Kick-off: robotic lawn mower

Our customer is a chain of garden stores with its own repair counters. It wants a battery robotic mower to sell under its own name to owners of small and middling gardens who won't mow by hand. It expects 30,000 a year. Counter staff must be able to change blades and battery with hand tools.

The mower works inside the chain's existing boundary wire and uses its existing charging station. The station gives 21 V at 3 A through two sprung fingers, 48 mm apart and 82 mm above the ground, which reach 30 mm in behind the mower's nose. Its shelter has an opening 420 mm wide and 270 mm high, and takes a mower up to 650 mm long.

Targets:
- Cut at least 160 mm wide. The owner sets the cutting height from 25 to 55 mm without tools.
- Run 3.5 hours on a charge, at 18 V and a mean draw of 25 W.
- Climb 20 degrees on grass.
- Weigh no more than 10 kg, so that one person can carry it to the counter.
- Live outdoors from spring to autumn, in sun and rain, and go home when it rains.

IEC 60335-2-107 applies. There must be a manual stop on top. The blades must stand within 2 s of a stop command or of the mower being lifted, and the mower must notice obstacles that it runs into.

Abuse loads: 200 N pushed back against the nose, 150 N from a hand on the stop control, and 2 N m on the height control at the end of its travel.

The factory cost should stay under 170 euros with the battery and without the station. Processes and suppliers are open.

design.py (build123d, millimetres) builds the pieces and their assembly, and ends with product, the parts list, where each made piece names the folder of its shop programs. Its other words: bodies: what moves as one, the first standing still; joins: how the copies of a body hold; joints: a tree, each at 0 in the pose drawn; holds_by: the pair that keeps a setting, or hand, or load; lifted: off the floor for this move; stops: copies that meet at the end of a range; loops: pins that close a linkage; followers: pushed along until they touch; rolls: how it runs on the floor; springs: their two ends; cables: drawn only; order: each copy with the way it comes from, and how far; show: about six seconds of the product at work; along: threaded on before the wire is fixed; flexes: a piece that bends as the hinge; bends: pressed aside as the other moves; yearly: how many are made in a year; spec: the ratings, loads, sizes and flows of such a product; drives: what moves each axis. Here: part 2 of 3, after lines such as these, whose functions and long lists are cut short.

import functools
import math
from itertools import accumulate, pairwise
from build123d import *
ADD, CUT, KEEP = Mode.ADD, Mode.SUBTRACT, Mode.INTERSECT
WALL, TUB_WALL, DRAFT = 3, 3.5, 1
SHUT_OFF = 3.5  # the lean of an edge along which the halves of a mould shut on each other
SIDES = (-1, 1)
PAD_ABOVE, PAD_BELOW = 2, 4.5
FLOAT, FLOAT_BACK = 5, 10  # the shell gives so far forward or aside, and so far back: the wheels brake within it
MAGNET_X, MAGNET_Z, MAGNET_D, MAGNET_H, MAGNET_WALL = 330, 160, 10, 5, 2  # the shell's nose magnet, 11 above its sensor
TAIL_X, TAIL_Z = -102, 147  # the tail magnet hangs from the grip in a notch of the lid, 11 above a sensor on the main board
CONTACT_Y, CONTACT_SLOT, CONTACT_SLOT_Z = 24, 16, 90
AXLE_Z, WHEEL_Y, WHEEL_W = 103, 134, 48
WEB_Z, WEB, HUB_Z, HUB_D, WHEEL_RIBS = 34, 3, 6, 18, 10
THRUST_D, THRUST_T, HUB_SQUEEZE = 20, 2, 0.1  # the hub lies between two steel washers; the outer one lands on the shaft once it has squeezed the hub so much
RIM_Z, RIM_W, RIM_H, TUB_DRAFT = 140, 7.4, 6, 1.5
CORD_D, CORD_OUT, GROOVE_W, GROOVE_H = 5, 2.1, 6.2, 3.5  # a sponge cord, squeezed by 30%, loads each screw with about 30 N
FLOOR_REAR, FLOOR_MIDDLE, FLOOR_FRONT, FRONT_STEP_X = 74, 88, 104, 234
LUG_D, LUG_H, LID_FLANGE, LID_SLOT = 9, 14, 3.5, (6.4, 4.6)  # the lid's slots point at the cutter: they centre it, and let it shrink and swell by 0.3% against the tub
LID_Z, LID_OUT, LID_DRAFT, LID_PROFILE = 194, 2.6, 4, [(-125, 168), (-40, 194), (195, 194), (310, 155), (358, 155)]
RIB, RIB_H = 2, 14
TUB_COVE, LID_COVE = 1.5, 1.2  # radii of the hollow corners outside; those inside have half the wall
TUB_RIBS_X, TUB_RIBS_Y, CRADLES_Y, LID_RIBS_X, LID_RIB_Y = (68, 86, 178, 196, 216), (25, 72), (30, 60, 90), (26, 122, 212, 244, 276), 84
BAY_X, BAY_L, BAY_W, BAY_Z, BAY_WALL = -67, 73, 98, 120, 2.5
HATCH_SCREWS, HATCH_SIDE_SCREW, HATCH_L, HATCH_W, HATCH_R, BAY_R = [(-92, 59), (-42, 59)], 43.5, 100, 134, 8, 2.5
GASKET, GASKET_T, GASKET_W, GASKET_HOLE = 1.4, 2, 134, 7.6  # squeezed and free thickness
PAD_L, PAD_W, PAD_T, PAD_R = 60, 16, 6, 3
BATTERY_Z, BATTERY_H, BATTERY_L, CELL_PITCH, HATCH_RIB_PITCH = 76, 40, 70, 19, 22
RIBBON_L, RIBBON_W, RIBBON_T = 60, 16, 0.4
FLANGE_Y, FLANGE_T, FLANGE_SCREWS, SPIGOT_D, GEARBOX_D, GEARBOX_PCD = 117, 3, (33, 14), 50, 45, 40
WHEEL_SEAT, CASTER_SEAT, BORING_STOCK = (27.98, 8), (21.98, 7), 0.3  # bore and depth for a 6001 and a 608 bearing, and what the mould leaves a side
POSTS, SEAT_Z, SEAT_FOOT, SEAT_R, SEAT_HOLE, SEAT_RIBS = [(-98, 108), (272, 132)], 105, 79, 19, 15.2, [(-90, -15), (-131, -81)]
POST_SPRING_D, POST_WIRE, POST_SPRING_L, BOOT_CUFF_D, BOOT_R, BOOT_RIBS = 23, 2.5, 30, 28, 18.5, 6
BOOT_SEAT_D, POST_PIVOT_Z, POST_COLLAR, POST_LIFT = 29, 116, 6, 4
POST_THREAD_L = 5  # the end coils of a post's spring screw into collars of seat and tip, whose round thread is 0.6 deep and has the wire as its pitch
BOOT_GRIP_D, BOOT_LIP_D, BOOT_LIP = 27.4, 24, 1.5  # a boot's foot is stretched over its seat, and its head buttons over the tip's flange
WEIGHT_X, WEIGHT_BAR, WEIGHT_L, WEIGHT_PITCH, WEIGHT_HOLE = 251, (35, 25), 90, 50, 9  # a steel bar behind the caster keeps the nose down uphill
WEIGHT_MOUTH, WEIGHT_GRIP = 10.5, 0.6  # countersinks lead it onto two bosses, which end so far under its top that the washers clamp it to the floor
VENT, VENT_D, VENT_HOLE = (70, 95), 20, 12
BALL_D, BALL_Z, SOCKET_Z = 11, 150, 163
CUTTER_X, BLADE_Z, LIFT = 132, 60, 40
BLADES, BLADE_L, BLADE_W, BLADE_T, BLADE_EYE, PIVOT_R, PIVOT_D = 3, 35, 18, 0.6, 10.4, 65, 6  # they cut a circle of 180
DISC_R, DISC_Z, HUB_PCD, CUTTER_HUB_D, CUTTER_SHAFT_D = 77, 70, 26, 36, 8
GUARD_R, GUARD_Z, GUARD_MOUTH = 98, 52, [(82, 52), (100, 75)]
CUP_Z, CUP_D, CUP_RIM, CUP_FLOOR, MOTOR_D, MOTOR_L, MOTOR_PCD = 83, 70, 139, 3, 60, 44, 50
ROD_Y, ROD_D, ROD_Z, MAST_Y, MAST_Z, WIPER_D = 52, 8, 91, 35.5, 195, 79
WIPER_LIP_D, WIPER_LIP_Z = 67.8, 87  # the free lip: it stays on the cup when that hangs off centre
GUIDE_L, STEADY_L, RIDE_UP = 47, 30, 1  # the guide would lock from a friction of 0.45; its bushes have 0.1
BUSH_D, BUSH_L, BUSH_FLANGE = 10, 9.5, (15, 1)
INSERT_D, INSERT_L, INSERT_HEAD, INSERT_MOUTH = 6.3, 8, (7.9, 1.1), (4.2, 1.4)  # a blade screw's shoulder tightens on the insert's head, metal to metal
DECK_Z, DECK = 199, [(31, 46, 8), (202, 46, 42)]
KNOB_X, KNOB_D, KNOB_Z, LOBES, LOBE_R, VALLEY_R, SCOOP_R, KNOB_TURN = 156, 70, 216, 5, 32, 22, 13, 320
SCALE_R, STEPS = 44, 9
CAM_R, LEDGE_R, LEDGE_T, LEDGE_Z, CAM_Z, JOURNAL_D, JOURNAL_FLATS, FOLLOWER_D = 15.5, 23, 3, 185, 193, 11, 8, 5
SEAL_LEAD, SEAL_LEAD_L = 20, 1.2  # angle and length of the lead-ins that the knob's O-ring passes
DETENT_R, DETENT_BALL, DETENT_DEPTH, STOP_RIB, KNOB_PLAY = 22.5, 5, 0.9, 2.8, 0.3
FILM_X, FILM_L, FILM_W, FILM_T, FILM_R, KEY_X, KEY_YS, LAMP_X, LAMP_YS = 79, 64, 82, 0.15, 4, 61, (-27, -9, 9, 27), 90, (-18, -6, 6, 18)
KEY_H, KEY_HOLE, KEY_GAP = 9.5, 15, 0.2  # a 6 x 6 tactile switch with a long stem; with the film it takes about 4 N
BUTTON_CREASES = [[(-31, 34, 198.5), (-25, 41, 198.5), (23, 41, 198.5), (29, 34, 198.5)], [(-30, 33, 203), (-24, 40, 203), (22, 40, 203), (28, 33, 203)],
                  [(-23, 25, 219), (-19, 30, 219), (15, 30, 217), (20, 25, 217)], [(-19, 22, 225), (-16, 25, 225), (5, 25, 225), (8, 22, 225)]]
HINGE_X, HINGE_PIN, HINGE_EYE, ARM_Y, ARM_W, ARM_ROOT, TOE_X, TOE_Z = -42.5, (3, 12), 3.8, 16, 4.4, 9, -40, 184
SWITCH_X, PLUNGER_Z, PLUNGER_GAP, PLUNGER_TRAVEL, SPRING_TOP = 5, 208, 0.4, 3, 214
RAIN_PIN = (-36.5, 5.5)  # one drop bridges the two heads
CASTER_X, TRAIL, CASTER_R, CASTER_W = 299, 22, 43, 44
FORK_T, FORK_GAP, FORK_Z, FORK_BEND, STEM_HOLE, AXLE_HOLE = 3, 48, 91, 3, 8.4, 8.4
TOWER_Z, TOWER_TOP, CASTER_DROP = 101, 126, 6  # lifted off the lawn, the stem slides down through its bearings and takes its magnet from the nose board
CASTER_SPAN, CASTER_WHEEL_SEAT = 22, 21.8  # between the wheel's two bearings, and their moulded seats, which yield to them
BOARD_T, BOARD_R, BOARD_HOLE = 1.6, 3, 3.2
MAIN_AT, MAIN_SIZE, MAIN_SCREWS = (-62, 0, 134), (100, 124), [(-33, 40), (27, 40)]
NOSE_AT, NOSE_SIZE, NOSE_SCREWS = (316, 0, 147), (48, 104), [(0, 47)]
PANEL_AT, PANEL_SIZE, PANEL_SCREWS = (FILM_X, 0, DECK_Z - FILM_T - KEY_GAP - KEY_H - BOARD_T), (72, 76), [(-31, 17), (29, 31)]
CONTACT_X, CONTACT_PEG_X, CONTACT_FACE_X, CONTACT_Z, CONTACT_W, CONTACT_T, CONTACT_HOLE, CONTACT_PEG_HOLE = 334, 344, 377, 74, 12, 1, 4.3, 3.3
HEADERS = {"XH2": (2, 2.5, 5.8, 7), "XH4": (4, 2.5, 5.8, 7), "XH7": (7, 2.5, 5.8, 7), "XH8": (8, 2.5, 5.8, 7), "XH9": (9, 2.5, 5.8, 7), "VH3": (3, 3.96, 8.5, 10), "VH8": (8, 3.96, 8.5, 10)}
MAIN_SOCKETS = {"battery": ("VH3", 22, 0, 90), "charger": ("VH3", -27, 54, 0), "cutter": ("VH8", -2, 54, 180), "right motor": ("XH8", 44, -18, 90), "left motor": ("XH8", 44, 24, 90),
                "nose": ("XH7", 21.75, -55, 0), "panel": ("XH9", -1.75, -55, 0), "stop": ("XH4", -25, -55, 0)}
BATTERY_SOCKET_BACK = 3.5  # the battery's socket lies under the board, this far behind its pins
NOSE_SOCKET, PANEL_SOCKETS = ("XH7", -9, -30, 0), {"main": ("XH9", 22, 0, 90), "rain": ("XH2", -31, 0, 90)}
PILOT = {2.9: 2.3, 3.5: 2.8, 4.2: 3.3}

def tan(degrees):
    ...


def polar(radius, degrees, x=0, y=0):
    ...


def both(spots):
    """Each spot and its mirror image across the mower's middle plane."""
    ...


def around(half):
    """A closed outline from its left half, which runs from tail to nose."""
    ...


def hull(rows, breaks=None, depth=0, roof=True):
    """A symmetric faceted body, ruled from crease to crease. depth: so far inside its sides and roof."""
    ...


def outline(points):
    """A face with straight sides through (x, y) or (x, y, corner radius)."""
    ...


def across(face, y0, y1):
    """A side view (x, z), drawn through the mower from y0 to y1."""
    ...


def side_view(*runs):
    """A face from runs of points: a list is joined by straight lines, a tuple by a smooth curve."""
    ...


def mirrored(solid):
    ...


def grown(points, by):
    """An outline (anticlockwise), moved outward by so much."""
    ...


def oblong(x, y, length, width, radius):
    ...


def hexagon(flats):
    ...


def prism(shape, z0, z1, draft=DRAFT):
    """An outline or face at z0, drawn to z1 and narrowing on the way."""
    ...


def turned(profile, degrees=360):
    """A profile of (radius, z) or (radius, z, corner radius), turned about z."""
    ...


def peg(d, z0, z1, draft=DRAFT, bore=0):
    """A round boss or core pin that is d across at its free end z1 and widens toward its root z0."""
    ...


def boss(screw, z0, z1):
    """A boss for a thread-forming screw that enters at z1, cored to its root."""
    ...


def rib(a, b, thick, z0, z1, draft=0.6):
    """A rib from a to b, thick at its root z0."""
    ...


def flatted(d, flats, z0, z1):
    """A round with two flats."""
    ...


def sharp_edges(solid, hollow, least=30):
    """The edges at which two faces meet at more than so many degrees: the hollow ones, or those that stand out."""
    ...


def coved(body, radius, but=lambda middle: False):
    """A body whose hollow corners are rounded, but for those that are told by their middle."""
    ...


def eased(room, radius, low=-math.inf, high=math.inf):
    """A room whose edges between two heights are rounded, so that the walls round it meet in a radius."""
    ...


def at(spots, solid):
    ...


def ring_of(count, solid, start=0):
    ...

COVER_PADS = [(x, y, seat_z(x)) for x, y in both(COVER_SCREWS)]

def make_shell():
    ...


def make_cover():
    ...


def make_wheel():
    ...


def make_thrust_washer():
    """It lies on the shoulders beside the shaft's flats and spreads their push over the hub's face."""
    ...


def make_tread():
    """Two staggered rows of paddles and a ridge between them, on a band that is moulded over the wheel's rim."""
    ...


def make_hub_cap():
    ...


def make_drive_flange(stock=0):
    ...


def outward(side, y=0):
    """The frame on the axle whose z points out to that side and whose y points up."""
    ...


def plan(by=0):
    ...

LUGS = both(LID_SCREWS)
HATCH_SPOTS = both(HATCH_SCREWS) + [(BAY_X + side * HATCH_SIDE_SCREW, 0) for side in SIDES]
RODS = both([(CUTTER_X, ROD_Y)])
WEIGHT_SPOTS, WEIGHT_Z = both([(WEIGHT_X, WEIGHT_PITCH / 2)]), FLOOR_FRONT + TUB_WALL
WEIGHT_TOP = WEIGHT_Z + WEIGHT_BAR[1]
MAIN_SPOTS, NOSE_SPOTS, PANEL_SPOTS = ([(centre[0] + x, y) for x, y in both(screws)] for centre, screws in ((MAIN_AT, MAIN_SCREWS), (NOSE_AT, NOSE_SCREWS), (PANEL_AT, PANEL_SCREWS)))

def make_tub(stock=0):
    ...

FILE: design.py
def make_nose_weight():
    with BuildPart() as weight:
        with BuildSketch():
            Rectangle(WEIGHT_BAR[0], WEIGHT_L)
        extrude(amount=WEIGHT_BAR[1])
        with Locations(-Plane.XY), GridLocations(0, WEIGHT_PITCH, 1, 2):
            CounterSinkHole(WEIGHT_HOLE / 2, WEIGHT_MOUTH / 2, counter_sink_angle=90)
    return weight.part


def make_lid_seal():
    """A sponge cord, cut to length and butted in the tub's groove."""
    path = (Pos(0, 0, RIM_Z - GROOVE_H + CORD_D / 2) * outline(plan(CORD_OUT))).outer_wire()
    with BuildPart() as seal:
        with BuildSketch(Plane(path @ 0, z_dir=path % 0)):
            Circle(CORD_D / 2)
        sweep(path=path)
    return seal.part


def lid_notches(depth=0):
    """The notch for the tail magnet and the channels for the stop button's toes; all drain to the rear."""
    half, rise, width = MAGNET_D / 2 + MAGNET_WALL + FLOAT + 0.3 + depth, 40, ARM_W / 2 + 0.3 + depth
    lean = rise * tan(DRAFT)
    notch = prism([(-140, -half - lean, 0), (TAIL_X + half + lean, -half - lean, 4 + depth), (TAIL_X + half + lean, half + lean, 4 + depth), (-140, half + lean, 0)], RIM_Z + LID_FLANGE + rise, RIM_Z + LID_FLANGE - depth)
    channel = prism([(-90, ARM_Y - width), (TOE_X + depth, ARM_Y - width), (TOE_X + depth, ARM_Y + width), (-90, ARM_Y + width)], LID_Z, TOE_Z - 1.5 - depth, 0.6)
    return [notch, *mirrored(channel)]


@functools.cache
def lid_body(depth=0):
    """The lid as one closed body, or what lies depth inside it."""
    low = RIM_Z - 4 * bool(depth)
    with BuildPart() as body:
        add(prism(plan(LID_OUT - depth + 0.3 * bool(depth)), low, LID_Z + 1, LID_DRAFT))
        add(across(side_view(grown([(-135, 100), (368, 100), (368, LID_PROFILE[-1][1]), *LID_PROFILE[-2::-1]], -depth)), -120, 120), mode=KEEP)
        add(prism(grown(around(DECK), 14 * tan(20) - depth * 0.7), DECK_Z - 14 - depth, DECK_Z - depth, 20))
        add(lid_notches(depth), mode=CUT)
    return body.part


DETENTS = [polar(DETENT_R, KNOB_TURN * k / (STEPS - 1), KNOB_X) for k in range(STEPS)]
LID_SLOTS = [Pos(x, y) * Rot(0, 0, math.degrees(math.atan2(y, x - CUTTER_X))) for x, y in LUGS]
BUTTON_FOOT, BUTTON_TOP = BUTTON_CREASES[0][0][2], BUTTON_CREASES[-1][0][2]
HINGES = [Pos(HINGE_X, side * ARM_Y, BUTTON_FOOT) * Rot(90, 0, 0) for side in SIDES]
HINGE_PRESS, HINGE_PLAY = 0.03, 0.2
GLAND_TOP = CAM_Z + KNOB_PLAY + SEAL_LEAD_L + 1.8  # the floor of the seat of the knob's O-ring


def hinge_lugs():
    """A pair of cheeks for each arm of the stop button."""
    rear, front, foot, top = HINGE_X - HINGE_EYE, HINGE_X + HINGE_EYE, LID_Z - 2.5, BUTTON_FOOT + HINGE_EYE
    cheek = across(outline([(rear - 0.2, foot), (front + 1.5, foot + 1), (front, top, 3), (rear, top, 3)]), 0, 2 * ARM_Y)
    return [copy for side in SIDES for copy in mirrored((cheek & rib((rear - 2, ARM_Y + side * 4.4), (front + 3, ARM_Y + side * 4.4), 3.5, foot, top + 1)).solid())]


def shell_limit():
    """A wall round the nose magnet's well, which limits the shell's travel; a slot drains it."""
    r, x, foot, top = MAGNET_D / 2 + MAGNET_WALL + FLOAT + 0.2, MAGNET_X + (FLOAT - FLOAT_BACK) / 2, LID_PROFILE[-1][1] - 1, MAGNET_Z + 4
    outer, inner = (oblong(x, 0, 2 * d + FLOAT_BACK - FLOAT, 2 * d, d - 2) for d in (r + 2.4, r + 0.05))
    return prism(outer, foot, top).cut(prism(inner, top, foot), prism(oblong(MAGNET_X + 10, 7, 12, 3, 0), top, foot))


def stop_lug():
    """Its two flanks meet the knob's rib at the ends of the turn."""
    corners = ((KNOB_TURN - 180, 8, 1), (KNOB_TURN - 180, 17.6, 1), (180, 17.6, -1), (180, 8, -1))
    return [polar(side * STOP_RIB / 2, turn + 90, *polar(r, turn)) for turn, r, side in corners]


def lid_ribs():
    """Ribs that follow the roof."""
    lower = across(side_view([(-125, 100), (358, 100), *[(x, z - RIB_H) for x, z in LID_PROFILE[::-1]]]), -120, 120)
    runs = [((x, -110), (x, 110)) for x in LID_RIBS_X] + [((-64, side * LID_RIB_Y), (LID_RIBS_X[2], side * LID_RIB_Y)) for side in SIDES]
    return [rib(a, b, RIB + 0.2, DECK_Z, RIM_Z + 10) - lower for a, b in runs]


def at_toe(spot):
    """The upright corners of the channels stay square: the stop button's toes bear there."""
    return abs(spot.X - TOE_X) < 1 and spot.Z > TOE_Z


def make_lid(drilled=True):
    under, deck, top = LID_Z - WALL, DECK_Z - WALL, RIM_Z + LID_FLANGE
    rod_boss = CUP_RIM - 3 + GUIDE_L + BUSH_FLANGE[1] + RIDE_UP
    mouth, gland = CAM_Z + KNOB_PLAY, JOURNAL_D / 2 + 1.25
    with BuildPart() as lid:
        add(coved(lid_body().fuse(prism(plan(RIM_W), RIM_Z, top), shell_limit()), LID_COVE, but=at_toe))
        add([*at(LUGS, peg(LUG_D + 1.8, RIM_Z, top)), *hinge_lugs()])
        add(eased(lid_body(WALL), WALL / 2, low=top).cut(*lid_ribs()), mode=CUT)
        add([place * prism(oblong(0, 0, *LID_SLOT, LID_SLOT[1] / 2 - 0.1), top, RIM_Z) for place in LID_SLOTS], mode=CUT)
        # key film, keys and lamps
        add(prism(oblong(FILM_X, 0, FILM_L + 0.6, FILM_W + 0.6, FILM_R), DECK_Z - FILM_T, DECK_Z, 0), mode=CUT)
        add(at([(KEY_X, y) for y in KEY_YS], peg(KEY_HOLE, deck, DECK_Z, 0)) + at([(LAMP_X, y) for y in LAMP_YS], peg(6.4, deck, DECK_Z, 0)), mode=CUT)
        add(at(PANEL_SPOTS, boss(2.9, deck + 0.5, PANEL_AT[2] + BOARD_T)))
        add(at(PANEL_SPOTS, peg(PILOT[2.9] - 0.06, deck - 1, deck + 1.4)), mode=CUT)
        # the knob's scale, collar, end stop and detents
        add(Pos(KNOB_X, 0) * turned([(KNOB_D / 2 + 0.8, DECK_Z), (SCALE_R, DECK_Z), (SCALE_R - 2, DECK_Z + 1.4), (KNOB_D / 2 + 1, DECK_Z + 1.4)]))
        add([Pos(KNOB_X, 0) * Rot(0, 0, KNOB_TURN * k / (STEPS - 1)) * prism(oblong(KNOB_D / 2 + 4, 0, 4, 1.2, 0), DECK_Z + 1.4, DECK_Z + 0.9, 0) for k in range(STEPS)], mode=CUT)
        add(Pos(KNOB_X, 0) * turned([(0, CAM_Z + KNOB_PLAY), (8.7, CAM_Z + KNOB_PLAY), (8.8, DECK_Z - 1), (8.7, DECK_Z + 3), (0, DECK_Z + 3)]))
        add(Pos(KNOB_X, 0) * turned([(0, mouth), (gland + SEAL_LEAD_L * tan(SEAL_LEAD), mouth), (gland, mouth + SEAL_LEAD_L), (gland, GLAND_TOP), (JOURNAL_D / 2 + 0.15, GLAND_TOP),
                                     (JOURNAL_D / 2 + 0.22, DECK_Z + 2.5), (JOURNAL_D / 2 + 0.7, DECK_Z + 3), (0, DECK_Z + 3)]), mode=CUT)
        add(Pos(KNOB_X, 0) * prism(stop_lug(), DECK_Z - 1, DECK_Z + 3, 0))
        add(at(DETENTS, turned([(0, DECK_Z - DETENT_DEPTH - 0.05), (0.5, DECK_Z - DETENT_DEPTH - 0.05), (2.3, DECK_Z), (0, DECK_Z)])), mode=CUT)  # flanks of 28 degrees
        add(at(RODS, turned([(ROD_D / 2 - 0.03, ROD_Z + 100), (0, ROD_Z + 100), (0, under + 1), (6.7, under + 1), (6.55, rod_boss), (ROD_D / 2 + 0.5, rod_boss), (ROD_D / 2 - 0.03, rod_boss + 0.7)])))
        # holes of the stop switch with its O-ring's seat, the rain pins, the vent and the button's hinge pins
        add([Pos(SWITCH_X, 0) * peg(12.2, under, LID_Z, 0), Pos(SWITCH_X, 0) * peg(15.3, LID_Z - 1.2, LID_Z, 0), *at(both([RAIN_PIN]), peg(3.2, under - 1, LID_Z, 0))], mode=CUT)
        add(Pos(*VENT) * peg(VENT_HOLE, under, LID_Z, 0), mode=CUT)
        if drilled:
            add([hinge * peg(HINGE_PIN[0] - HINGE_PRESS, -8, 8, 0) for hinge in HINGES], mode=CUT)
    return lid.part


def hatch_outline():
    return oblong(BAY_X, 0, HATCH_L, HATCH_W, HATCH_R)


def make_hatch():
    top = FLOOR_REAR - GASKET
    with BuildPart() as hatch:
        add(prism(hatch_outline(), top, top - 2.6))
        add(prism(oblong(BAY_X, 0, BAY_L - 1, BAY_W - 1, 3), top, BATTERY_Z, 2) - prism(oblong(BAY_X, 0, BAY_L - 4.4, BAY_W - 4.4, 1.5), BATTERY_Z, top))
        add([rib((BAY_X + x, 1.5 - BAY_W / 2), (BAY_X + x, BAY_W / 2 - 1.5), 1.8, top, BATTERY_Z) for x in (-HATCH_RIB_PITCH, 0, HATCH_RIB_PITCH)])
        add(at(HATCH_SPOTS, peg(7, top, FLOOR_REAR)))
        add(at(HATCH_SPOTS, peg(3.9, top - 3, FLOOR_REAR, 0)), mode=CUT)
    return hatch.part


def make_hatch_gasket():
    with BuildPart() as gasket:
        with BuildSketch():
            RectangleRounded(HATCH_L, GASKET_W, HATCH_R)
            RectangleRounded(BAY_L, BAY_W, BAY_R, mode=CUT)
            with Locations(*[(x - BAY_X, y) for x, y in HATCH_SPOTS]):
                Circle(GASKET_HOLE / 2, mode=CUT)
        extrude(amount=GASKET_T)
    return gasket.part


def make_battery_pad():
    with BuildPart() as pad:
        with BuildSketch():
            RectangleRounded(PAD_L, PAD_W, PAD_R)
        extrude(amount=PAD_T)
    return pad.part


def make_battery():
    """Ten 18650 cells in two layers, in a sleeve with their protection board. The loop of its pull ribbon lies flat between two ribs of the hatch."""
    with BuildPart() as pack:
        with BuildSketch(Plane.YZ):
            with Locations((0, BATTERY_H / 2)):
                with GridLocations(CELL_PITCH, BATTERY_H - CELL_PITCH - 1, 5, 2):
                    Circle(CELL_PITCH / 2 + 0.5)
                Rectangle(5 * CELL_PITCH - 4, BATTERY_H - 6)
        extrude(amount=BATTERY_L / 2, both=True)
        with BuildSketch(Plane.YZ.offset(-HATCH_RIB_PITCH / 2)):
            with Locations((0, -1.1)):
                SlotOverall(RIBBON_L, 2.8)
                SlotOverall(RIBBON_L - 2 * RIBBON_T, 2.8 - 2 * RIBBON_T, mode=CUT)
        extrude(amount=RIBBON_W / 2, both=True)
    return pack.part


# ---------------------------------------------------------------- the shell's posts; their z starts on the seat
TIP_Z, TIP_FLANGE, STEM_FOOT, BOOT_WALL = POST_SPRING_L, 2.6, -WALL - POST_LIFT, 1.8


def boot_profile(depth=0):
    cuff, pitch = BOOT_CUFF_D / 2 + BOOT_WALL, (TIP_Z - 6) / BOOT_RIBS
    folds = [p for k in range(BOOT_RIBS) for p in ((BOOT_R - depth * 1.1, 5 + pitch * (k + 0.4)), (BOOT_R - depth * 1.1, 5 + pitch * (k + 0.6)), (cuff - depth, 5 + pitch * (k + 1)))]
    return [(cuff - depth, 0), (cuff - depth, 5), *folds, (cuff - depth, TIP_Z + TIP_FLANGE + BOOT_LIP)]


def make_post_boot():
    grip, groove, lip, top = BOOT_GRIP_D / 2, BOOT_CUFF_D / 2, BOOT_LIP_D / 2, TIP_Z + TIP_FLANGE
    inside = [(grip, 0), (grip, 4.7), *boot_profile(BOOT_WALL)[2:-1], (grip, TIP_Z - 0.5), (grip, TIP_Z), (groove, TIP_Z), (groove, top), (lip, top), (lip, top + BOOT_LIP)]
    with BuildPart() as boot:
        add(turned(boot_profile() + inside[::-1]))
    return boot.part


def make_post_tip():
    """A ball on a flange that is screwed onto the spring. Its stem hangs through the seat, where a washer stops it when the shell is pulled off."""
    coil, ball, cuff, mouth = POST_SPRING_D / 2, BALL_Z - SEAT_Z, BOOT_SEAT_D / 2, TIP_Z - POST_COLLAR
    with BuildPart() as tip:
        add(turned([(0, STEM_FOOT), (3.5, STEM_FOOT), (3.95, TIP_Z, 0.6), (coil, TIP_Z), (coil, TIP_Z - POST_THREAD_L), (coil + 0.5, mouth), (coil + 1.7, mouth), (coil + 1.8, TIP_Z),
                    (cuff, TIP_Z), (cuff, TIP_Z + TIP_FLANGE), (5.9, TIP_Z + TIP_FLANGE + 0.3), (3.5, TIP_Z + 6), (3.5, ball), (0, ball)]))
        with Locations((0, 0, ball)):
            Sphere(BALL_D / 2, arc_size2=55, rotation=(0, 0, 90), align=Align.NONE)
        add([peg(PILOT[3.5] - 0.2, STEM_FOOT, STEM_FOOT + 17, 0.6), peg(2.8, ball + BALL_D, STEM_FOOT + 19, 0.55)], mode=CUT)
    return tip.part


def socket_room():
    ball, top = BALL_Z - SEAT_Z, SOCKET_Z - SEAT_Z
    return turned([(0, ball - 5), (6, ball - 5), (4.7, ball - 3.4), (4.7, ball), (4.5, ball), (4.3, top - 2.6), (0, top - 2.6)]).fuse(Pos(0, 0, ball) * Solid.make_sphere(BALL_D / 2 + 0.02))


def make_post_socket():
    ball, top = BALL_Z - SEAT_Z, SOCKET_Z - SEAT_Z
    with BuildPart() as socket:
        add(turned([(0, ball - 5), (7.9, ball - 5), (7.7, ball + 2), (6.9, top, 1), (0, top)]))
        add([socket_room(), peg(4.4, ball, top, 0)], mode=CUT)
    return socket.part


# ---------------------------------------------------------------- cutter; its pieces are drawn about the spindle, at their height
MOTOR_Z = CUP_Z + CUP_FLOOR
MOTOR_HOLES = [polar(MOTOR_PCD / 2, 60 * k) for k in range(6)]
HUB_HOLES = [polar(HUB_PCD / 2, 60 + 120 * k) for k in range(3)]
PIVOTS = [polar(PIVOT_R, 360 * k / BLADES) for k in range(BLADES)]
HUB_FLANGE, HUB_H, HUB_BOSS_D, HUB_BORE, HUB_EDGE, SET_SCREW_Z = 6, 12.5, 18, 8.02, 0.3, 9.3
LEAD = LIFT * 360 / KNOB_TURN
FOLLOWER_Y, FOLLOWER_L, FOLLOWER_HOLE = CAM_R + 1, 25, FOLLOWER_D - 0.03
FOLLOWER_Z = LEDGE_Z + FOLLOWER_D / 2 * math.hypot(1, LEAD / (2 * math.pi * (FOLLOWER_Y + 0.5)))
MAST, MOTOR_RING = (KNOB_X - CUTTER_X, MAST_Y), 56
# place, bore and length of the carrier's sleeves: the first has two bushes and guides; the second only keeps the carrier from turning
SLEEVES = [((0, ROD_Y), BUSH_D, GUIDE_L), ((0, -ROD_Y), ROD_D + 0.7, STEADY_L)]


def cup_room(depth=0):
    r = CUP_D / 2 - 2.6 + depth
    return turned([(0, MOTOR_Z - depth), (r - 0.25, MOTOR_Z - depth), (r + 0.3, CUP_RIM), (0, CUP_RIM)])


def make_carrier(drilled=True):
    """The motor's cup, with two wings that slide on the guide rods and a mast for the cam's follower."""
    wing, r = CUP_RIM - 3, MOTOR_RING / 2
    with BuildPart() as carrier:
        add(turned([(0, CUP_Z), (CUP_D / 2 - 0.25, CUP_Z, 1), (CUP_D / 2 + 0.3, CUP_RIM), (0, CUP_RIM)]))
        add(prism([(-11, -ROD_Y - 9, 7), (11, -ROD_Y - 9, 7), (30, -14), (34, MAST_Y + 5, 8), (11, ROD_Y + 10, 7), (-11, ROD_Y + 10, 7), (-30, 14), (-30, -14)], CUP_RIM, wing))
        add([Pos(*spot) * peg(d + 4.5, CUP_RIM, wing + length, 0.7) for spot, d, length in SLEEVES] + [Pos(*MAST) * peg(12, CUP_RIM, MAST_Z, 0.7)])
        add([cup_room(), Pos(*MAST) * peg(7, wing, MAST_Z - 2.2, 0.7), Pos(0, ROD_Y) * peg(BUSH_FLANGE[0] + 0.4, wing, wing + BUSH_FLANGE[1])], mode=CUT)
        for spot, d, length in SLEEVES:
            top = wing + length
            add(Pos(*spot) * turned([(0, wing), (d / 2 + 1.4, wing), (d / 2 - 0.8, wing + 2.2), (d / 2 - 0.8, CUP_RIM), (d / 2 - 0.3, top - 1), (d / 2 + 0.7, top), (0, top)]), mode=CUT)
        add(turned([(r - 0.3, MOTOR_Z - 1.15), (r + 1.8, MOTOR_Z - 1.15), (r + 1.8, MOTOR_Z), (r - 0.3, MOTOR_Z)]), mode=CUT)  # groove of the O-ring under the motor
        add([peg(22.2, CUP_Z, MOTOR_Z, 0), *at(MOTOR_HOLES, peg(4.4, CUP_Z, MOTOR_Z, 0))], mode=CUT)
        if drilled:
            add([Pos(*spot) * peg(d, wing, wing + length, 0) for spot, d, length in SLEEVES], mode=CUT)
            with Locations(Pos(*MAST, FOLLOWER_Z) * Rot(90, 0, 0)):
                Cylinder(FOLLOWER_HOLE / 2, 16, mode=CUT)
    return carrier.part

def make_guide_bush():
    """z = 0 is the face of its flange that lies on the sleeve."""
    (d, thick), bore, r = BUSH_FLANGE, ROD_D / 2 + 0.03, BUSH_D / 2 + 0.02
    with BuildPart() as bush:
        add(turned([(bore + 0.8, thick), (d / 2, thick), (d / 2, 0), (r, 0), (r, thick - BUSH_L + 0.6), (r - 0.3, thick - BUSH_L), (bore, thick - BUSH_L), (bore, thick - 0.8)]))
    return bush.part


def make_follower_pin():
    """Its round head stops on the mast; z = 0 is its tip."""
    r = FOLLOWER_D / 2
    with BuildPart() as pin:
        add(turned([(0, 0), (r - 0.5, 0), (r, 1), (r, FOLLOWER_L), (4.4, FOLLOWER_L), (4.4, FOLLOWER_L + 3, 2.8), (0, FOLLOWER_L + 3)]))
    return pin.part


def make_wiper():
    """It buttons over the edge of the floor; its thin lip trails down the motor's cup and drags at it by 2 to 3 N."""
    foot, top, r, lip = FLOOR_MIDDLE, FLOOR_MIDDLE + TUB_WALL, WIPER_D / 2 + 0.3, WIPER_LIP_D / 2
    with BuildPart() as wiper:
        add(turned([(r - 2, foot - 1.6), (r - 0.6, foot - 1.6), (r + 1.2, foot), (r, foot), (r, top), (r + 2.2, top), (r + 2.2, top + 1.5), (r - 2.4, top + 1.5), (lip, WIPER_LIP_Z), (lip + 0.6, WIPER_LIP_Z - 0.4), (r - 2, top + 0.6, 0.4)]))
    return wiper.part


def make_cutter_motor():
    top = MOTOR_Z + MOTOR_L
    with BuildPart() as motor:
        add(turned([(0, MOTOR_Z - 2.5), (11, MOTOR_Z - 2.5), (11, MOTOR_Z), (MOTOR_D / 2, MOTOR_Z), (MOTOR_D / 2, MOTOR_Z + 9), (MOTOR_D / 2 - 1.5, MOTOR_Z + 9), (MOTOR_D / 2 - 1.5, top, 3), (0, top)]))
        add(turned([(0, MOTOR_Z - 2.5), (CUTTER_SHAFT_D / 2 + 0.03, MOTOR_Z - 2.5), (CUTTER_SHAFT_D / 2 + 0.03, MOTOR_Z + 10), (14, MOTOR_Z + 10), (14, top - 10), (0, top - 10)]), mode=CUT)
        add(at(MOTOR_HOLES, peg(4, MOTOR_Z, MOTOR_Z + 8, 0)), mode=CUT)
    return motor.part


def make_cutter_rotor():
    top, r = MOTOR_Z + MOTOR_L, CUTTER_SHAFT_D / 2
    with BuildPart() as rotor:
        add(turned([(0, DISC_Z - 3), (r - 0.5, DISC_Z - 3), (r, DISC_Z - 2.5), (r, MOTOR_Z + 10.1), (13.5, MOTOR_Z + 10.1), (13.5, top - 10.1), (0, top - 10.1)]))
        add(prism(oblong(-r - 0.5, 0, 2, 8, 0), DISC_Z + SET_SCREW_Z - 3, DISC_Z + SET_SCREW_Z + 3, 0), mode=CUT)  # flat for the set screw
        add(peg(4, DISC_Z - 3, DISC_Z + 6, 0), mode=CUT)  # an end screw and its washer keep disc and hub on the shaft
    return rotor.part


def make_cutter_hub():
    e, r, b, bore = HUB_EDGE, CUTTER_HUB_D / 2, HUB_BOSS_D / 2, HUB_BORE / 2
    with BuildPart() as hub:
        add(turned([(bore, 0), (r - e, 0), (r, e), (r, HUB_FLANGE - e), (r - e, HUB_FLANGE), (b, HUB_FLANGE), (b, HUB_H - e), (b - e, HUB_H), (bore + e, HUB_H), (bore, HUB_H - e)]))
        add(at(HUB_HOLES, peg(4, 0, HUB_FLANGE, 0)), mode=CUT)
        add(Pos(0, 0, SET_SCREW_Z) * Rot(0, -90, 0) * peg(4, 0, b + 1, 0), mode=CUT)
    return hub.part


PAD_Z = BLADE_Z + 1
DISC_TOP = [(0, DISC_Z), (22, DISC_Z), (46, PAD_Z + 4), (DISC_R - 2.4, PAD_Z + 4)]


def make_disc():
    with BuildPart() as disc:
        add(turned([*DISC_TOP, (DISC_R - 2.2, PAD_Z + 8), (DISC_R - 0.2, PAD_Z + 8), (DISC_R, PAD_Z + 1), *[(r, z - 3) for r, z in DISC_TOP[2::-1]]]))
        add(at(PIVOTS, turned([(0, PAD_Z), (6.2, PAD_Z), (6.5, PAD_Z + 2), (6.4, PAD_Z + 8), (0, PAD_Z + 8)])))
        add(at(PIVOTS, peg(INSERT_D - 0.08, PAD_Z, PAD_Z + INSERT_L, 0)) + at(PIVOTS, peg(INSERT_HEAD[0], PAD_Z, PAD_Z + INSERT_HEAD[1], 0)), mode=CUT)  # seats of the blades' inserts
        add([peg(CUTTER_SHAFT_D + 0.1, DISC_Z - 3, DISC_Z, 0), *at(HUB_HOLES, peg(4.4, DISC_Z - 3, DISC_Z, 0))], mode=CUT)
    return disc.part


def make_blade_insert():
    """Its plain mouth takes the run-out of the screw's thread; z = 0 is the face of its head, flush with the disc's pad."""
    (d, thick), (mouth, deep), r = INSERT_HEAD, INSERT_MOUTH, INSERT_D / 2
    with BuildPart() as insert:
        add(turned([(mouth / 2, 0), (d / 2, 0), (d / 2, thick), (r, thick), (r, INSERT_L - 0.6), (r - 0.3, INSERT_L), (2, INSERT_L), (2, deep), (mouth / 2, deep)]))
    return insert.part


BEVEL, LAND, BLADE_HOLE = 20, 0.1, PIVOT_D + 0.4


def make_blade():
    """The blade swings about its origin; both long edges are ground."""
    with BuildPart() as blade:
        with BuildSketch(Plane.YZ.offset(-BLADE_EYE)):
            run = (BLADE_T - LAND) / tan(BEVEL)
            Polygon((-BLADE_W / 2, 0), (BLADE_W / 2, 0), (BLADE_W / 2, LAND), (BLADE_W / 2 - run, BLADE_T), (run - BLADE_W / 2, BLADE_T), (-BLADE_W / 2, LAND), align=None)
        extrude(amount=BLADE_L)
        Hole(BLADE_HOLE / 2)
    return blade.part


SHOULDER, BLADE_SCREW_L, BLADE_SCREW_HEAD, BLADE_SCREW_HEAD_H, KEY_AF, KEY_DEPTH = 1, 9.5, 9.6, 3.4, 3, 2


def make_blade_screw():
    """An M4 shoulder screw, head down; z = 0 is the face that the blade lies on."""
    r = BLADE_SCREW_HEAD / 2
    with BuildPart() as screw:
        add(turned([(0, -BLADE_SCREW_HEAD_H), (r, -BLADE_SCREW_HEAD_H, 1), (r, 0), (PIVOT_D / 2, 0), (PIVOT_D / 2, SHOULDER), (2, SHOULDER), (2, BLADE_SCREW_L - 0.5), (1.5, BLADE_SCREW_L), (0, BLADE_SCREW_L)]))
        add(prism(hexagon(KEY_AF), -BLADE_SCREW_HEAD_H, KEY_DEPTH - BLADE_SCREW_HEAD_H, 0), mode=CUT)
    return screw.part


def guard_body(depth=0):
    return turned([(0, GUARD_Z - depth), (GUARD_R - depth, GUARD_Z - depth), (GUARD_R - 1.5 - depth, CUP_Z - depth, 6 - depth), (0, CUP_Z - depth)])


def guard_mouth():
    return across(side_view([*GUARD_MOUTH, (130, GUARD_MOUTH[1][1]), (130, GUARD_Z - 5), (GUARD_MOUTH[0][0] - 4, GUARD_Z - 5)]), -140, 140)


GUARD_WALL, GUARD_SEAMS = 2.6, 10


def make_guard():
    with BuildPart() as guard:
        add(guard_body())
        add(ring_of(GUARD_SEAMS, prism(oblong(GUARD_R - 1, 0, 3.4, 3.4, 0), GUARD_Z, CUP_Z - 7, 2.6)))
        add(guard_body(GUARD_WALL), mode=CUT)
        add(ring_of(8, rib((CUP_D / 2, 0), (GUARD_R - 3.5, 0), 1.8, CUP_Z - 1, CUP_Z - 8), 22.5))
        add(guard_mouth(), mode=CUT)
        add([peg(CUTTER_HUB_D + 1.5, CUP_Z - 3, CUP_Z, 0), *at(MOTOR_HOLES[1::2], peg(4.4, CUP_Z - 3, CUP_Z, 0)), *at(MOTOR_HOLES[::2], peg(8.6, CUP_Z - 3, CUP_Z, 0))], mode=CUT)
    return guard.part


# ---------------------------------------------------------------- height setting; its pieces are drawn about the knob's axis
LEDGE_RUN = (-9, KNOB_TURN + 11)


def under_ledge(r0, r1, below, floor=None, run=LEDGE_RUN):
    """The helical band from below under the cam's ledge down to floor, or as thick as the ledge."""
    sections = []
    for k in range(25):
        turn = run[0] + (run[1] - run[0]) * k / 24
        top = LEDGE_Z - LEAD * turn / 360 - below
        foot = top - LEDGE_T if floor is None else floor
        sections.append(Wire.make_polygon([(*polar(r, 90 - turn), z) for r, z in ((r0, foot), (r1, foot), (r1, top), (r0, top))]))
    return Solid.make_loft(sections)


def cam_gap():
    """The gap between the two ends of the ledge. Each flank is radial at its end of the ledge, and both lean in toward the top."""
    flanks = ((88 - LEDGE_RUN[0], LEDGE_Z, 1, (10, 90)), (92 - LEDGE_RUN[1], LEDGE_Z - LIFT, -1, (90, 10)))
    return Solid.make_loft([Wire.make_polygon([(*polar(side * (z - level) * tan(SHUT_OFF), turn + 90, *polar(r, turn)), z) for turn, level, side, radii in flanks for r in radii]) for z in (130, LEDGE_Z + 2.5)], ruled=True)


def cam_bore(depth=0):
    return turned([(0, 130), (CAM_R - 2.3 + depth, 130), (CAM_R - 3.4 + depth, CAM_Z - 2.4 + depth, 1.2), (0, CAM_Z - 2.4 + depth)])


def make_cam():
    """A drum with one turn of a helical ledge, on which the carrier's follower rests by its weight."""
    r, collar = JOURNAL_D / 2, CAM_Z + KNOB_PLAY + SEAL_LEAD_L - 0.1
    with BuildPart() as cam:
        add(peg(2 * CAM_R - 2, 135, CAM_Z))
        add(under_ledge(8, LEDGE_R + 3, LEDGE_T / 2, 130), mode=CUT)
        add(under_ledge(10, LEDGE_R, 0))
        add([cam_bore(), cam_gap()], mode=CUT)
        add(peg(15, CAM_Z - 1, CAM_Z - 5.5))
        fillet([edge for edge in sharp_edges(cam.part.solid(), True) if edge.length > CAM_R], 1.2)  # the roots of ledge and boss
        add(turned([(r + 0.1, CAM_Z), (r + 1.4, CAM_Z), (r + 1, collar), (r + 0.15, collar)]))  # a collar pushes the O-ring up the lid's lead-in and keeps it in its seat
        add([flatted(JOURNAL_D + 0.1, JOURNAL_FLATS + 0.1, CAM_Z - 3, CAM_Z), peg(4.5, CAM_Z - 6, CAM_Z, 0)], mode=CUT)
    return cam.part


def star(depth, z):
    with BuildSketch(Plane.XY.offset(z), mode=Mode.PRIVATE) as sketch:
        Circle(LOBE_R - depth)
        with PolarLocations(VALLEY_R + SCOOP_R, LOBES, 180 / LOBES):
            Circle(SCOOP_R + depth, mode=CUT)
        fillet([v for v in sketch.vertices() if abs(v.Y) > 1], 4.5 - depth)
    return sketch.sketch.face().outer_wire()


def star_prism(depth):
    """The knob's grip as one closed body, or what lies depth inside it."""
    return Solid.make_loft([star(depth, KNOB_FOOT), star(depth + 0.4, KNOB_Z - depth)], ruled=True)


KNOB_FOOT, KNOB_WALL = DECK_Z + 0.05, 2.2


def make_knob():
    inside, end, r = KNOB_Z - KNOB_WALL, CAM_Z - 3, JOURNAL_D / 2
    lead_in = turned([(0, end), (r - SEAL_LEAD_L * tan(SEAL_LEAD), end, 0.2), (r, end + SEAL_LEAD_L), (r, CAM_Z), (0, CAM_Z)])
    with BuildPart() as knob:
        add(star_prism(0))
        fillet(knob.faces().sort_by(Axis.Z)[-1].edges(), 1.2)
        add(turned([(0, KNOB_FOOT), (KNOB_D / 2, KNOB_FOOT), (KNOB_D / 2 - 0.1, KNOB_FOOT + 2), (KNOB_D / 2 - 1, KNOB_FOOT + 3), (0, KNOB_FOOT + 3)]))
        fillet(sharp_edges(knob.part.solid(), True), KNOB_WALL / 2)
        add(eased(star_prism(KNOB_WALL), KNOB_WALL / 2, low=inside - 1), mode=CUT)
        add([peg(JOURNAL_D, inside + 1, CAM_Z, 0.6), flatted(JOURNAL_D, JOURNAL_FLATS, end, CAM_Z) & lead_in])
        add(rib((-4, 0), (1 - VALLEY_R, 0), STOP_RIB + 0.25, inside + 1, DECK_Z + 0.5) - peg(18.4, DECK_Z, DECK_Z + 3.4))
        fillet([edge for edge in sharp_edges(knob.part.solid(), True) if DECK_Z + 4 < edge.center().Z < inside + 0.1], 1)  # the roots of journal and stop rib
        add(Pos(DETENT_R, 0) * peg(8.6, inside + 1, KNOB_FOOT + 0.2))
        fillet([edge for edge in sharp_edges(knob.part.solid(), True) if abs(edge.center().Z - inside) < 0.1], 0.6)  # the root of the detent's tube
        add([peg(PILOT[4.2] - 0.35, end, inside, 0.55), Pos(DETENT_R, 0) * peg(DETENT_BALL + 0.1, KNOB_FOOT, inside, 0.7)], mode=CUT)
        add(turned([(0, KNOB_Z), (0, KNOB_Z - 0.5), (2, KNOB_Z - 0.5), (2.5, KNOB_Z)]), mode=CUT)
        add(ring_of(LOBES, prism([(8, -1.6), (17, 0), (8, 1.6)], KNOB_Z - 0.4, KNOB_Z, 0)), mode=CUT)
        add(prism(oblong(LOBE_R - 6, 0, 7, 1.2, 0), KNOB_Z - 0.4, KNOB_Z, 0), mode=CUT)  # the mark that the scale is read by
    return knob.part


# ---------------------------------------------------------------- stop button and key film
BUTTON_WALL = 2.2
BUTTON_SWING = math.degrees(math.asin((BUTTON_FOOT - LID_Z) / (BUTTON_CREASES[0][-1][0] - HINGE_X)))  # until its front rim meets the lid and takes the hand's load; the plunger goes 2.8


def button_body(depth=0):
    rows = [[(x, y, z - 1) for x, y, z in BUTTON_CREASES[0]], *BUTTON_CREASES[1:]] if depth else BUTTON_CREASES
    return hull(rows, (0, 1, 2, 3), depth)


def button_arm():
    """It deepens toward the button's wall, and goes on inside as a rib."""
    rear, wall, top, lean = HINGE_X - HINGE_EYE, BUTTON_CREASES[0][0][0] + 1.8, BUTTON_FOOT + ARM_ROOT, tan(0.6)
    side = outline([(wall, BUTTON_FOOT), (wall + 2.2, top), (rear + 0.1, BUTTON_FOOT + HINGE_EYE, 3.5), (rear, BUTTON_FOOT), (rear + 2, TOE_Z), (TOE_X - (LID_Z - TOE_Z) * lean, TOE_Z), (TOE_X + 1.2 * lean, LID_Z + 1.2)])
    halves = [rib((rear - 2, ARM_Y), (wall + 4, ARM_Y), ARM_W, BUTTON_FOOT, z) for z in (top + 1, TOE_Z - 1)]
    return (across(side, 0, 2 * ARM_Y) & halves[0].fuse(halves[1])).solid()


def make_stop_button(drilled=True):
    """A pusher stands over the switch; the cross of ribs round it seats and centres the spring."""
    pusher = Pos(SWITCH_X, 0) * peg(7, BUTTON_TOP, PLUNGER_Z + PLUNGER_GAP, 1, 3.4)
    spigot = BUTTON_SPRING[1] / 2 - BUTTON_SPRING[0] - 0.2
    cross = [Pos(SWITCH_X, 0) * r for length, thick, z in ((45, 1.6, SPRING_TOP), (spigot, 1.5, SPRING_TOP - 2.5)) for r in ring_of(4, rib((2.6, 0), (length, 0), thick, BUTTON_TOP, z))]
    with BuildPart() as button:
        add(button_body())
        add(eased(button_body(BUTTON_WALL), BUTTON_WALL / 2, low=BUTTON_TOP - BUTTON_WALL - 1).cut(*cross, pusher, *mirrored(rib((-35, ARM_Y), (35, ARM_Y), 1.6, BUTTON_TOP, BUTTON_FOOT + 1))), mode=CUT)
        add(mirrored(button_arm()))
        if drilled:
            add([hinge * peg(HINGE_PIN[0] + HINGE_PLAY, -4, 4, 0) for hinge in HINGES], mode=CUT)
    return button.part


def make_stop_switch():
    """A sealed 12 push switch with two opening contacts; z = 0 is the panel's face."""
    with BuildPart() as switch:
        add(turned([(0, -22), (5, -22), (5, -11), (6, -11), (6, 0), (8, 0), (8, 2), (6, 4), (6, 7), (3.55, 7), (3.55, -4), (0, -4)]))
    return switch.part


def make_stop_plunger():
    with BuildPart() as plunger:
        add(turned([(0, PLUNGER_TRAVEL - 4), (3.5, PLUNGER_TRAVEL - 4), (3.5, PLUNGER_Z - LID_Z, 0.6), (0, PLUNGER_Z - LID_Z)]))
    return plunger.part


def make_key_film():
    with BuildPart() as film:
        with BuildSketch():
            RectangleRounded(FILM_L, FILM_W, FILM_R)
        extrude(amount=FILM_T)
    return film.part


# ---------------------------------------------------------------- caster and charging contacts
FORK_FRONT, FORK_BACK, FORK_EYE_R = 14, -16, 10
CASTER_SCREW_R, CASTER_WALL = 24, 2.8
CASTER_BOSSES, CASTER_WELLS = [(CASTER_SCREW_R, 0), (-CASTER_SCREW_R, 0)], [(0, CASTER_SCREW_R), (0, -CASTER_SCREW_R)]


def fork_leg(drop):
    """A leg's outline, from the end of its bend down to the axle, which lies drop lower."""
    return [(FORK_BACK, 0), (FORK_BACK, -4, 3), (-TRAIL - FORK_EYE_R, 6 - drop, 8), (-TRAIL - FORK_EYE_R, -drop - FORK_EYE_R, 8), (-TRAIL + FORK_EYE_R, -drop - FORK_EYE_R, 8), (FORK_FRONT, -8, 6), (FORK_FRONT, 0)]


def make_caster_fork():
    """Drawn about the stem, at its height."""
    knee, half = FORK_Z - FORK_BEND, FORK_GAP / 2
    with BuildPart() as fork:
        with BuildSketch(Plane.YZ.offset(FORK_BACK)):
            add(outline([(-half - FORK_T, knee - 1), (half + FORK_T, knee - 1), (half + FORK_T, FORK_Z + FORK_T, FORK_BEND + FORK_T), (-half - FORK_T, FORK_Z + FORK_T, FORK_BEND + FORK_T)]))
            add(outline([(-half, knee - 1), (half, knee - 1), (half, FORK_Z, FORK_BEND), (-half, FORK_Z, FORK_BEND)]), mode=CUT)
        extrude(amount=FORK_FRONT - FORK_BACK)
        add(mirrored(across(Pos(0, knee) * outline(fork_leg(knee - CASTER_R)), half, half + FORK_T)))
        add([peg(STEM_HOLE, FORK_Z, FORK_Z + FORK_T, 0), Pos(-TRAIL, 0, CASTER_R) * Rot(90, 0, 0) * peg(AXLE_HOLE, -FORK_GAP, FORK_GAP, 0)], mode=CUT)
    return fork.part


STEM_D, STEM_AF, STEM_HEX_H, STEM_STEP_D, STEM_TAIL, STEM_THREAD = 7.95, 13, 5, 11.5, 8.5, 12.5
STEM_Z = FORK_Z + FORK_T
STEM_STEP, STEM_SHANK = TOWER_Z - STEM_Z, TOWER_TOP + CASTER_DROP - STEM_Z


def make_caster_stem():
    """An M8 end in the fork, a hexagon collar under the lower bearing, a sliding shank, and an M6 end for washer and magnet; z = 0 lies on the fork."""
    r, top = STEM_D / 2, STEM_SHANK + STEM_THREAD
    with BuildPart() as stem:
        with BuildSketch():
            RegularPolygon(STEM_AF / 2, 6, major_radius=False)
        extrude(amount=STEM_HEX_H)
        add(turned([(0, -STEM_TAIL), (3.2, -STEM_TAIL), (4, 0.8 - STEM_TAIL), (4, STEM_HEX_H), (STEM_STEP_D / 2, STEM_HEX_H), (STEM_STEP_D / 2, STEM_STEP), (r, STEM_STEP),
                    (r, STEM_SHANK - 0.3), (r - 0.3, STEM_SHANK), (3, STEM_SHANK), (3, top - 0.6), (2.4, top), (0, top)]))
    return stem.part


def caster_body(depth=0):
    r, w = CASTER_R - depth, CASTER_W / 2 - depth
    return turned([(0, 0), (r, 0), (r - 1.5, w, 15 - depth), (0, w)])


def make_caster_half():
    """Two such halves, a quarter turn apart, are screwed together from both sides; each has the seat of a 608 bearing."""
    side, seat, floor = CASTER_W / 2, CASTER_WHEEL_SEAT / 2, CASTER_SPAN / 2
    with BuildPart() as half:
        add(caster_body())
        add(caster_body(CASTER_WALL), mode=CUT)
        add(peg(2 * (seat + CASTER_WALL), side - 1, floor - 2.5))
        add(at(CASTER_BOSSES, boss(3.5, side - 1, 0)) + at(CASTER_WELLS, peg(11.6, side - 1, 0)))
        add(turned([(0, 0), (9.5, 0), (9.5, floor), (seat, floor), (seat + CASTER_SEAT[1] * tan(0.55), floor + CASTER_SEAT[1]), (seat + 0.5, floor + CASTER_SEAT[1] + 1), (seat + 0.6, side), (0, side)]), mode=CUT)
        add(at(CASTER_WELLS, peg(7.4, side, 3)) + at(CASTER_WELLS, peg(3.8, 0, 3, 0)), mode=CUT)
    return half.part


def make_tube(d, wall, length):
    with BuildPart() as tube:
        with BuildSketch():
            Circle(d / 2)
            Circle(d / 2 - wall, mode=CUT)
        extrude(amount=length)
    return tube.part


SPACER_D, SPACER_WALL = 12, 1.5
FORK_SPACER_L, BEARING_SPACER_L = (FORK_GAP - CASTER_SPAN) / 2 - CASTER_SEAT[1], TOWER_TOP - TOWER_Z - 2 * CASTER_SEAT[1]


def make_fork_spacer():
    return make_tube(SPACER_D, SPACER_WALL, FORK_SPACER_L)


def make_bearing_spacer():
    return make_tube(SPACER_D, SPACER_WALL, BEARING_SPACER_L)


def make_axle_sleeve():
    return make_tube(SPACER_D, SPACER_WALL, CASTER_SPAN)


CONTACT_TAIL, CONTACT_BEND = 6, 3


def make_contact():
    """Drawn about its screw; z = 0 is the face that lies on the tub."""
    reach, drop = CONTACT_FACE_X - CONTACT_X, FLOOR_FRONT - CONTACT_Z
    with BuildPart() as contact:
        add(across(outline([(-CONTACT_TAIL, 0), (-CONTACT_TAIL, -CONTACT_T), (reach - CONTACT_T, -CONTACT_T, CONTACT_BEND), (reach - CONTACT_T, -drop), (reach, -drop), (reach, 0, CONTACT_BEND + CONTACT_T)]), -CONTACT_W / 2, CONTACT_W / 2))
        add([peg(CONTACT_HOLE, 0, -CONTACT_T, 0), Pos(CONTACT_PEG_X - CONTACT_X, 0) * peg(CONTACT_PEG_HOLE, 0, -CONTACT_T, 0)], mode=CUT)
    return contact.part


# ---------------------------------------------------------------- boards, springs and plugs
def make_board(size, screws, sockets=()):
    with BuildPart() as board:
        with BuildSketch():
            RectangleRounded(*size, BOARD_R)
            with Locations(*both(screws)):
                Circle(BOARD_HOLE / 2, mode=CUT)
            for kind, x, y, turn in sockets:  # holes for the power sockets' posts
                ways, pitch = HEADERS[kind][:2]
                with Locations(Pos(x, y) * Rot(0, 0, turn)), GridLocations(pitch, 0, ways, 1):
                    Circle(0.85, mode=CUT)
        extrude(amount=BOARD_T)
    return board.part


def make_main_board():
    return make_board(MAIN_SIZE, MAIN_SCREWS, [socket for socket in MAIN_SOCKETS.values() if socket[0].startswith("VH")])


def make_nose_board():
    return make_board(NOSE_SIZE, NOSE_SCREWS)


def make_panel_board():
    return make_board(PANEL_SIZE, PANEL_SCREWS)


DETENT_BALL_Z = DECK_Z - DETENT_DEPTH + DETENT_BALL / 2
# wire, outer diameter, active coils, free and fitted length; each is drawn as the tube that its coils fill
POST_SPRING = (POST_WIRE, POST_SPRING_D, 7, POST_SPRING_L + 0.5, POST_SPRING_L)
BUTTON_SPRING = (1, 19, 4, 26, SPRING_TOP - LID_Z)  # 2.2 to 3.4 N: with the switch's 4 N, the button takes 7 to 15 N anywhere on its top
DETENT_SPRING = (0.6, 4.8, 8, 15.6, KNOB_Z - KNOB_WALL - DETENT_BALL_Z - 1.75)


def make_post_spring():
    return make_tube(POST_SPRING[1], POST_SPRING[0], POST_SPRING[4])


def make_button_spring():
    return make_tube(BUTTON_SPRING[1], BUTTON_SPRING[0], BUTTON_SPRING[4])


def make_detent_spring():
    return make_tube(DETENT_SPRING[1], DETENT_SPRING[0], DETENT_SPRING[4])


def socket_length(kind):
    ways, pitch, _, _ = HEADERS[kind]
    return (ways - 1) * pitch + 4.8


def plug_outline(kind, tight=0):
    """A plug's section, with the rib that keys it."""
    x, y = socket_length(kind) / 2 - 0.8 + tight, HEADERS[kind][2] / 2 - 0.9 + tight
    return [(-x, -y), (x, -y), (x, y), (x - 1.2, y), (x - 1.2, y + 0.5), (x - 2.2 - 2 * tight, y + 0.5), (x - 2.2 - 2 * tight, y), (-x, y)]


def make_socket(kind):
    _, _, width, height = HEADERS[kind]
    with BuildPart() as socket:
        add(prism(oblong(0, 0, socket_length(kind), width, 0), 0, height, 0))
        add(prism(plug_outline(kind), 2, height, 0), mode=CUT)
    return socket.part


def make_plug(kind):
    _, _, width, height = HEADERS[kind]
    with BuildPart() as plug:
        add(prism(plug_outline(kind, 0.015), 2, height + 2, 0))
        add(prism(oblong(0, 0, socket_length(kind), width - 1, 0), height + 2, height + 3, 0))
    return plug.part


def make_ring_terminal(bore):
    with BuildPart() as terminal:
        add([peg(2 * bore, 0, 0.8, 0), prism(oblong(bore + 1, 0, 6, 3, 0), 0, 0.8, 0), Pos(0, 0, 1.7) * Rot(0, 90, 0) * peg(3.6, bore + 2, bore + 8, 0)])
        add(peg(bore + 0.2, 0, 0.8, 0), mode=CUT)
    return terminal.part


# ---------------------------------------------------------------- standard parts
def make_pan_screw(d, length, head, high, point):
    with BuildPart() as screw:
        add(turned([(0, -length), (d * (0.1 if point else 0.38), -length), (d / 2, d * (0.8 if point else 0.12) - length), (d / 2, 0), (head / 2, 0), (head / 2, high * 0.5), (head * 0.32, high), (0, high)]))
        add(ring_of(4, prism(oblong(0, 0, head * 0.5, d * 0.2, 0), high, high * 0.4, 0))[:2], mode=CUT)
    return screw.part


def make_tapping(d, length):
    return make_pan_screw(d, length, 1.9 * d, 0.83 * d, True)


def make_machine_screw(d, length):
    return make_pan_screw(d, length, *{3: (5.6, 2.4), 4: (8, 3.1)}[d], False)


def make_nut(d, flats, high, collar=0):
    with BuildPart() as nut:
        add(prism(hexagon(flats), 0, high, 0))
        if collar:
            add(turned([(0, high), (flats * 0.47, high), (flats * 0.4, collar), (0, collar)]))
        add(peg(d, 0, high + collar, 0), mode=CUT)
    return nut.part


def make_bolt(d, length, flats, high):
    with BuildPart() as bolt:
        add([prism(hexagon(flats), 0, high, 0), peg(d, 0, -length, 0)])
    return bolt.part


def make_ring(bore, d, high):
    return make_tube(d, (d - bore) / 2, high)


def make_pin(d, length, chamfered):
    with BuildPart() as pin:
        Cylinder(d / 2, length, align=(Align.CENTER, Align.CENTER, Align.MIN))
        chamfer(pin.edges().filter_by(GeomType.CIRCLE), chamfered)
    return pin.part


def make_set_screw():
    with BuildPart() as screw:
        add(turned([(0, 0), (2, 0), (2, -4.5), (1.5, -5), (0, -5)]))
        add(prism(hexagon(2), 0, -2, 0), mode=CUT)
    return screw.part


def make_o_ring(bore, cord):
    with BuildPart() as ring:
        Torus((bore + cord) / 2, cord / 2)
    return ring.part


def make_vent():
    with BuildPart() as vent:
        with BuildSketch():
            Circle(VENT_D / 2)
        extrude(amount=0.4)
    return vent.part


def make_ball():
    with BuildPart() as ball:
        Sphere(DETENT_BALL / 2)
    return ball.part


# ---------------------------------------------------------------- places
FLIP = Rot(180, 0, 0)
CUTTER, KNOB, CASTER = Pos(CUTTER_X, 0, 0), Pos(KNOB_X, 0, 0), Pos(CASTER_X, 0, 0)
CASTER_AXLE = Pos(CASTER_X - TRAIL, 0, CASTER_R) * Rot(90, 0, 0)
CASTER_HALVES = [CASTER_AXLE, CASTER_AXLE * Rot(0, 0, 90) * FLIP]
CASTER_BEARINGS = [CASTER * Pos(0, 0, z) for z in (TOWER_Z, TOWER_TOP - CASTER_SEAT[1])] + [half * Pos(0, 0, CASTER_SPAN / 2) for half in CASTER_HALVES]
STEM_TOP = CASTER * Pos(0, 0, TOWER_TOP + CASTER_DROP)
WHEELS = [outward(side, WHEEL_Y) * Rot(0, 0, -90) for side in SIDES]
FLANGES = [outward(side, FLANGE_Y) for side in SIDES]
SEATS = [Pos(x, y, SEAT_Z) for x, y in both(POSTS)]
BLADE_PLACES = [CUTTER * Rot(0, 0, 360 * k / BLADES) * Pos(PIVOT_R, 0, BLADE_Z) for k in range(BLADES)]
CONTACTS = [Pos(x, y, FLOOR_FRONT) for x, y in both([(CONTACT_X, CONTACT_Y)])]
TERMINAL_Z = TUB_WALL + 3.2  # each charging lead is clamped between two nuts, metal to metal
RAIN_PINS = [Pos(x, y, LID_Z) for x, y in both([RAIN_PIN])]
# kind and frame of each socket
SOCKETS = {name: (kind, Pos(*MAIN_AT) * Pos(x, y, BOARD_T) * Rot(0, 0, turn)) for name, (kind, x, y, turn) in MAIN_SOCKETS.items()}
SOCKETS["battery"] = ("VH3", Pos(*MAIN_AT) * Pos(*MAIN_SOCKETS["battery"][1:3]) * Pos(-BATTERY_SOCKET_BACK, 0, -HEADERS["VH3"][2] / 2) * Rot(0, -90, 0) * Rot(0, 0, 90))
SOCKETS["nose board"] = (NOSE_SOCKET[0], Pos(*NOSE_AT) * Pos(*NOSE_SOCKET[1:3]) * Rot(0, 0, NOSE_SOCKET[3]) * FLIP)
SOCKETS |= {"panel " + name: (kind, Pos(*PANEL_AT) * Pos(x, y) * Rot(0, 0, turn) * FLIP) for name, (kind, x, y, turn) in PANEL_SOCKETS.items()}


def sockets_of(kind):
    return [place for k, place in SOCKETS.values() if k == kind]


def copies(piece, places):
    return [place * piece for place in places]


if __name__ == "__main__":
    small_screw, short_screw, long_screw, large_screw = make_tapping(2.9, 9.5), make_tapping(3.5, 13), make_tapping(3.5, 16), make_tapping(4.2, 13)
    m3, m4, short_m4 = make_machine_screw(3, 10), make_machine_screw(4, 10), make_machine_screw(4, 8)
    nut_m8, seal_m3, large_washer = make_nut(8, 13, 6.8, 9.2), make_ring(3.1, 6.35, 1.2), make_ring(3.7, 20, 1.5)
    assembly = Compound(children=[
        make_tub(),  # Tub-1
        make_lid(),  # Lid-1
        make_lid_seal(),  # Lid seal-1
        *copies(large_screw, [Pos(x, y, RIM_Z + LID_FLANGE) for x, y in LUGS]),  # Lid screw
        Pos(WEIGHT_X, 0, WEIGHT_Z) * make_nose_weight(),  # Nose weight-1
        *copies(large_washer, [Pos(x, y, WEIGHT_TOP) for x, y in WEIGHT_SPOTS]),  # Weight washer
        *copies(short_screw, [Pos(x, y, WEIGHT_TOP + 1.5) for x, y in WEIGHT_SPOTS]),  # Weight screw
        make_shell(),  # Shell-1
        make_cover(),  # Top cover-1
        *copies(long_screw, [Pos(x, y, z - PAD_BELOW) * FLIP for x, y, z in COVER_PADS]),  # Cover screw
        *copies(make_pin(MAGNET_D, MAGNET_H, 0.2), [Pos(MAGNET_X, 0, MAGNET_Z), Pos(TAIL_X, 0, TAIL_Z)]),  # Magnet
        *copies(make_post_spring(), SEATS),  # Post spring
        *copies(make_post_boot(), SEATS),  # Post boot
        *copies(make_post_tip(), SEATS),  # Post tip
        *copies(large_washer, [s * Pos(0, 0, STEM_FOOT - 1.5) for s in SEATS]),  # Post washer
        *copies(short_screw, [s * Pos(0, 0, STEM_FOOT - 1.5) * FLIP for s in SEATS]),  # Post screw
        *copies(make_post_socket(), SEATS),  # Post socket

        *copies(large_screw, [Pos(x, y, SOCKET_Z - 2.6) * FLIP for x, y in both(POSTS)]),  # Socket screw
        *copies(make_wheel(), WHEELS),  # Wheel
        *copies(make_tread(), WHEELS),  # Tread
        *copies(make_hub_cap(), WHEELS),  # Hub cap
        *copies(make_thrust_washer(), [w * Pos(0, 0, HUB_Z - THRUST_T) for w in WHEELS]),  # Thrust washer
        *copies(make_ring(8.4, 24, 2), [w * Pos(0, 0, WEB_Z + WEB) for w in WHEELS]),  # Wheel washer
        *copies(nut_m8, [w * Pos(0, 0, WEB_Z + WEB + 2) for w in WHEELS]),  # Wheel nut
        *copies(make_drive_flange(), FLANGES),  # Drive flange
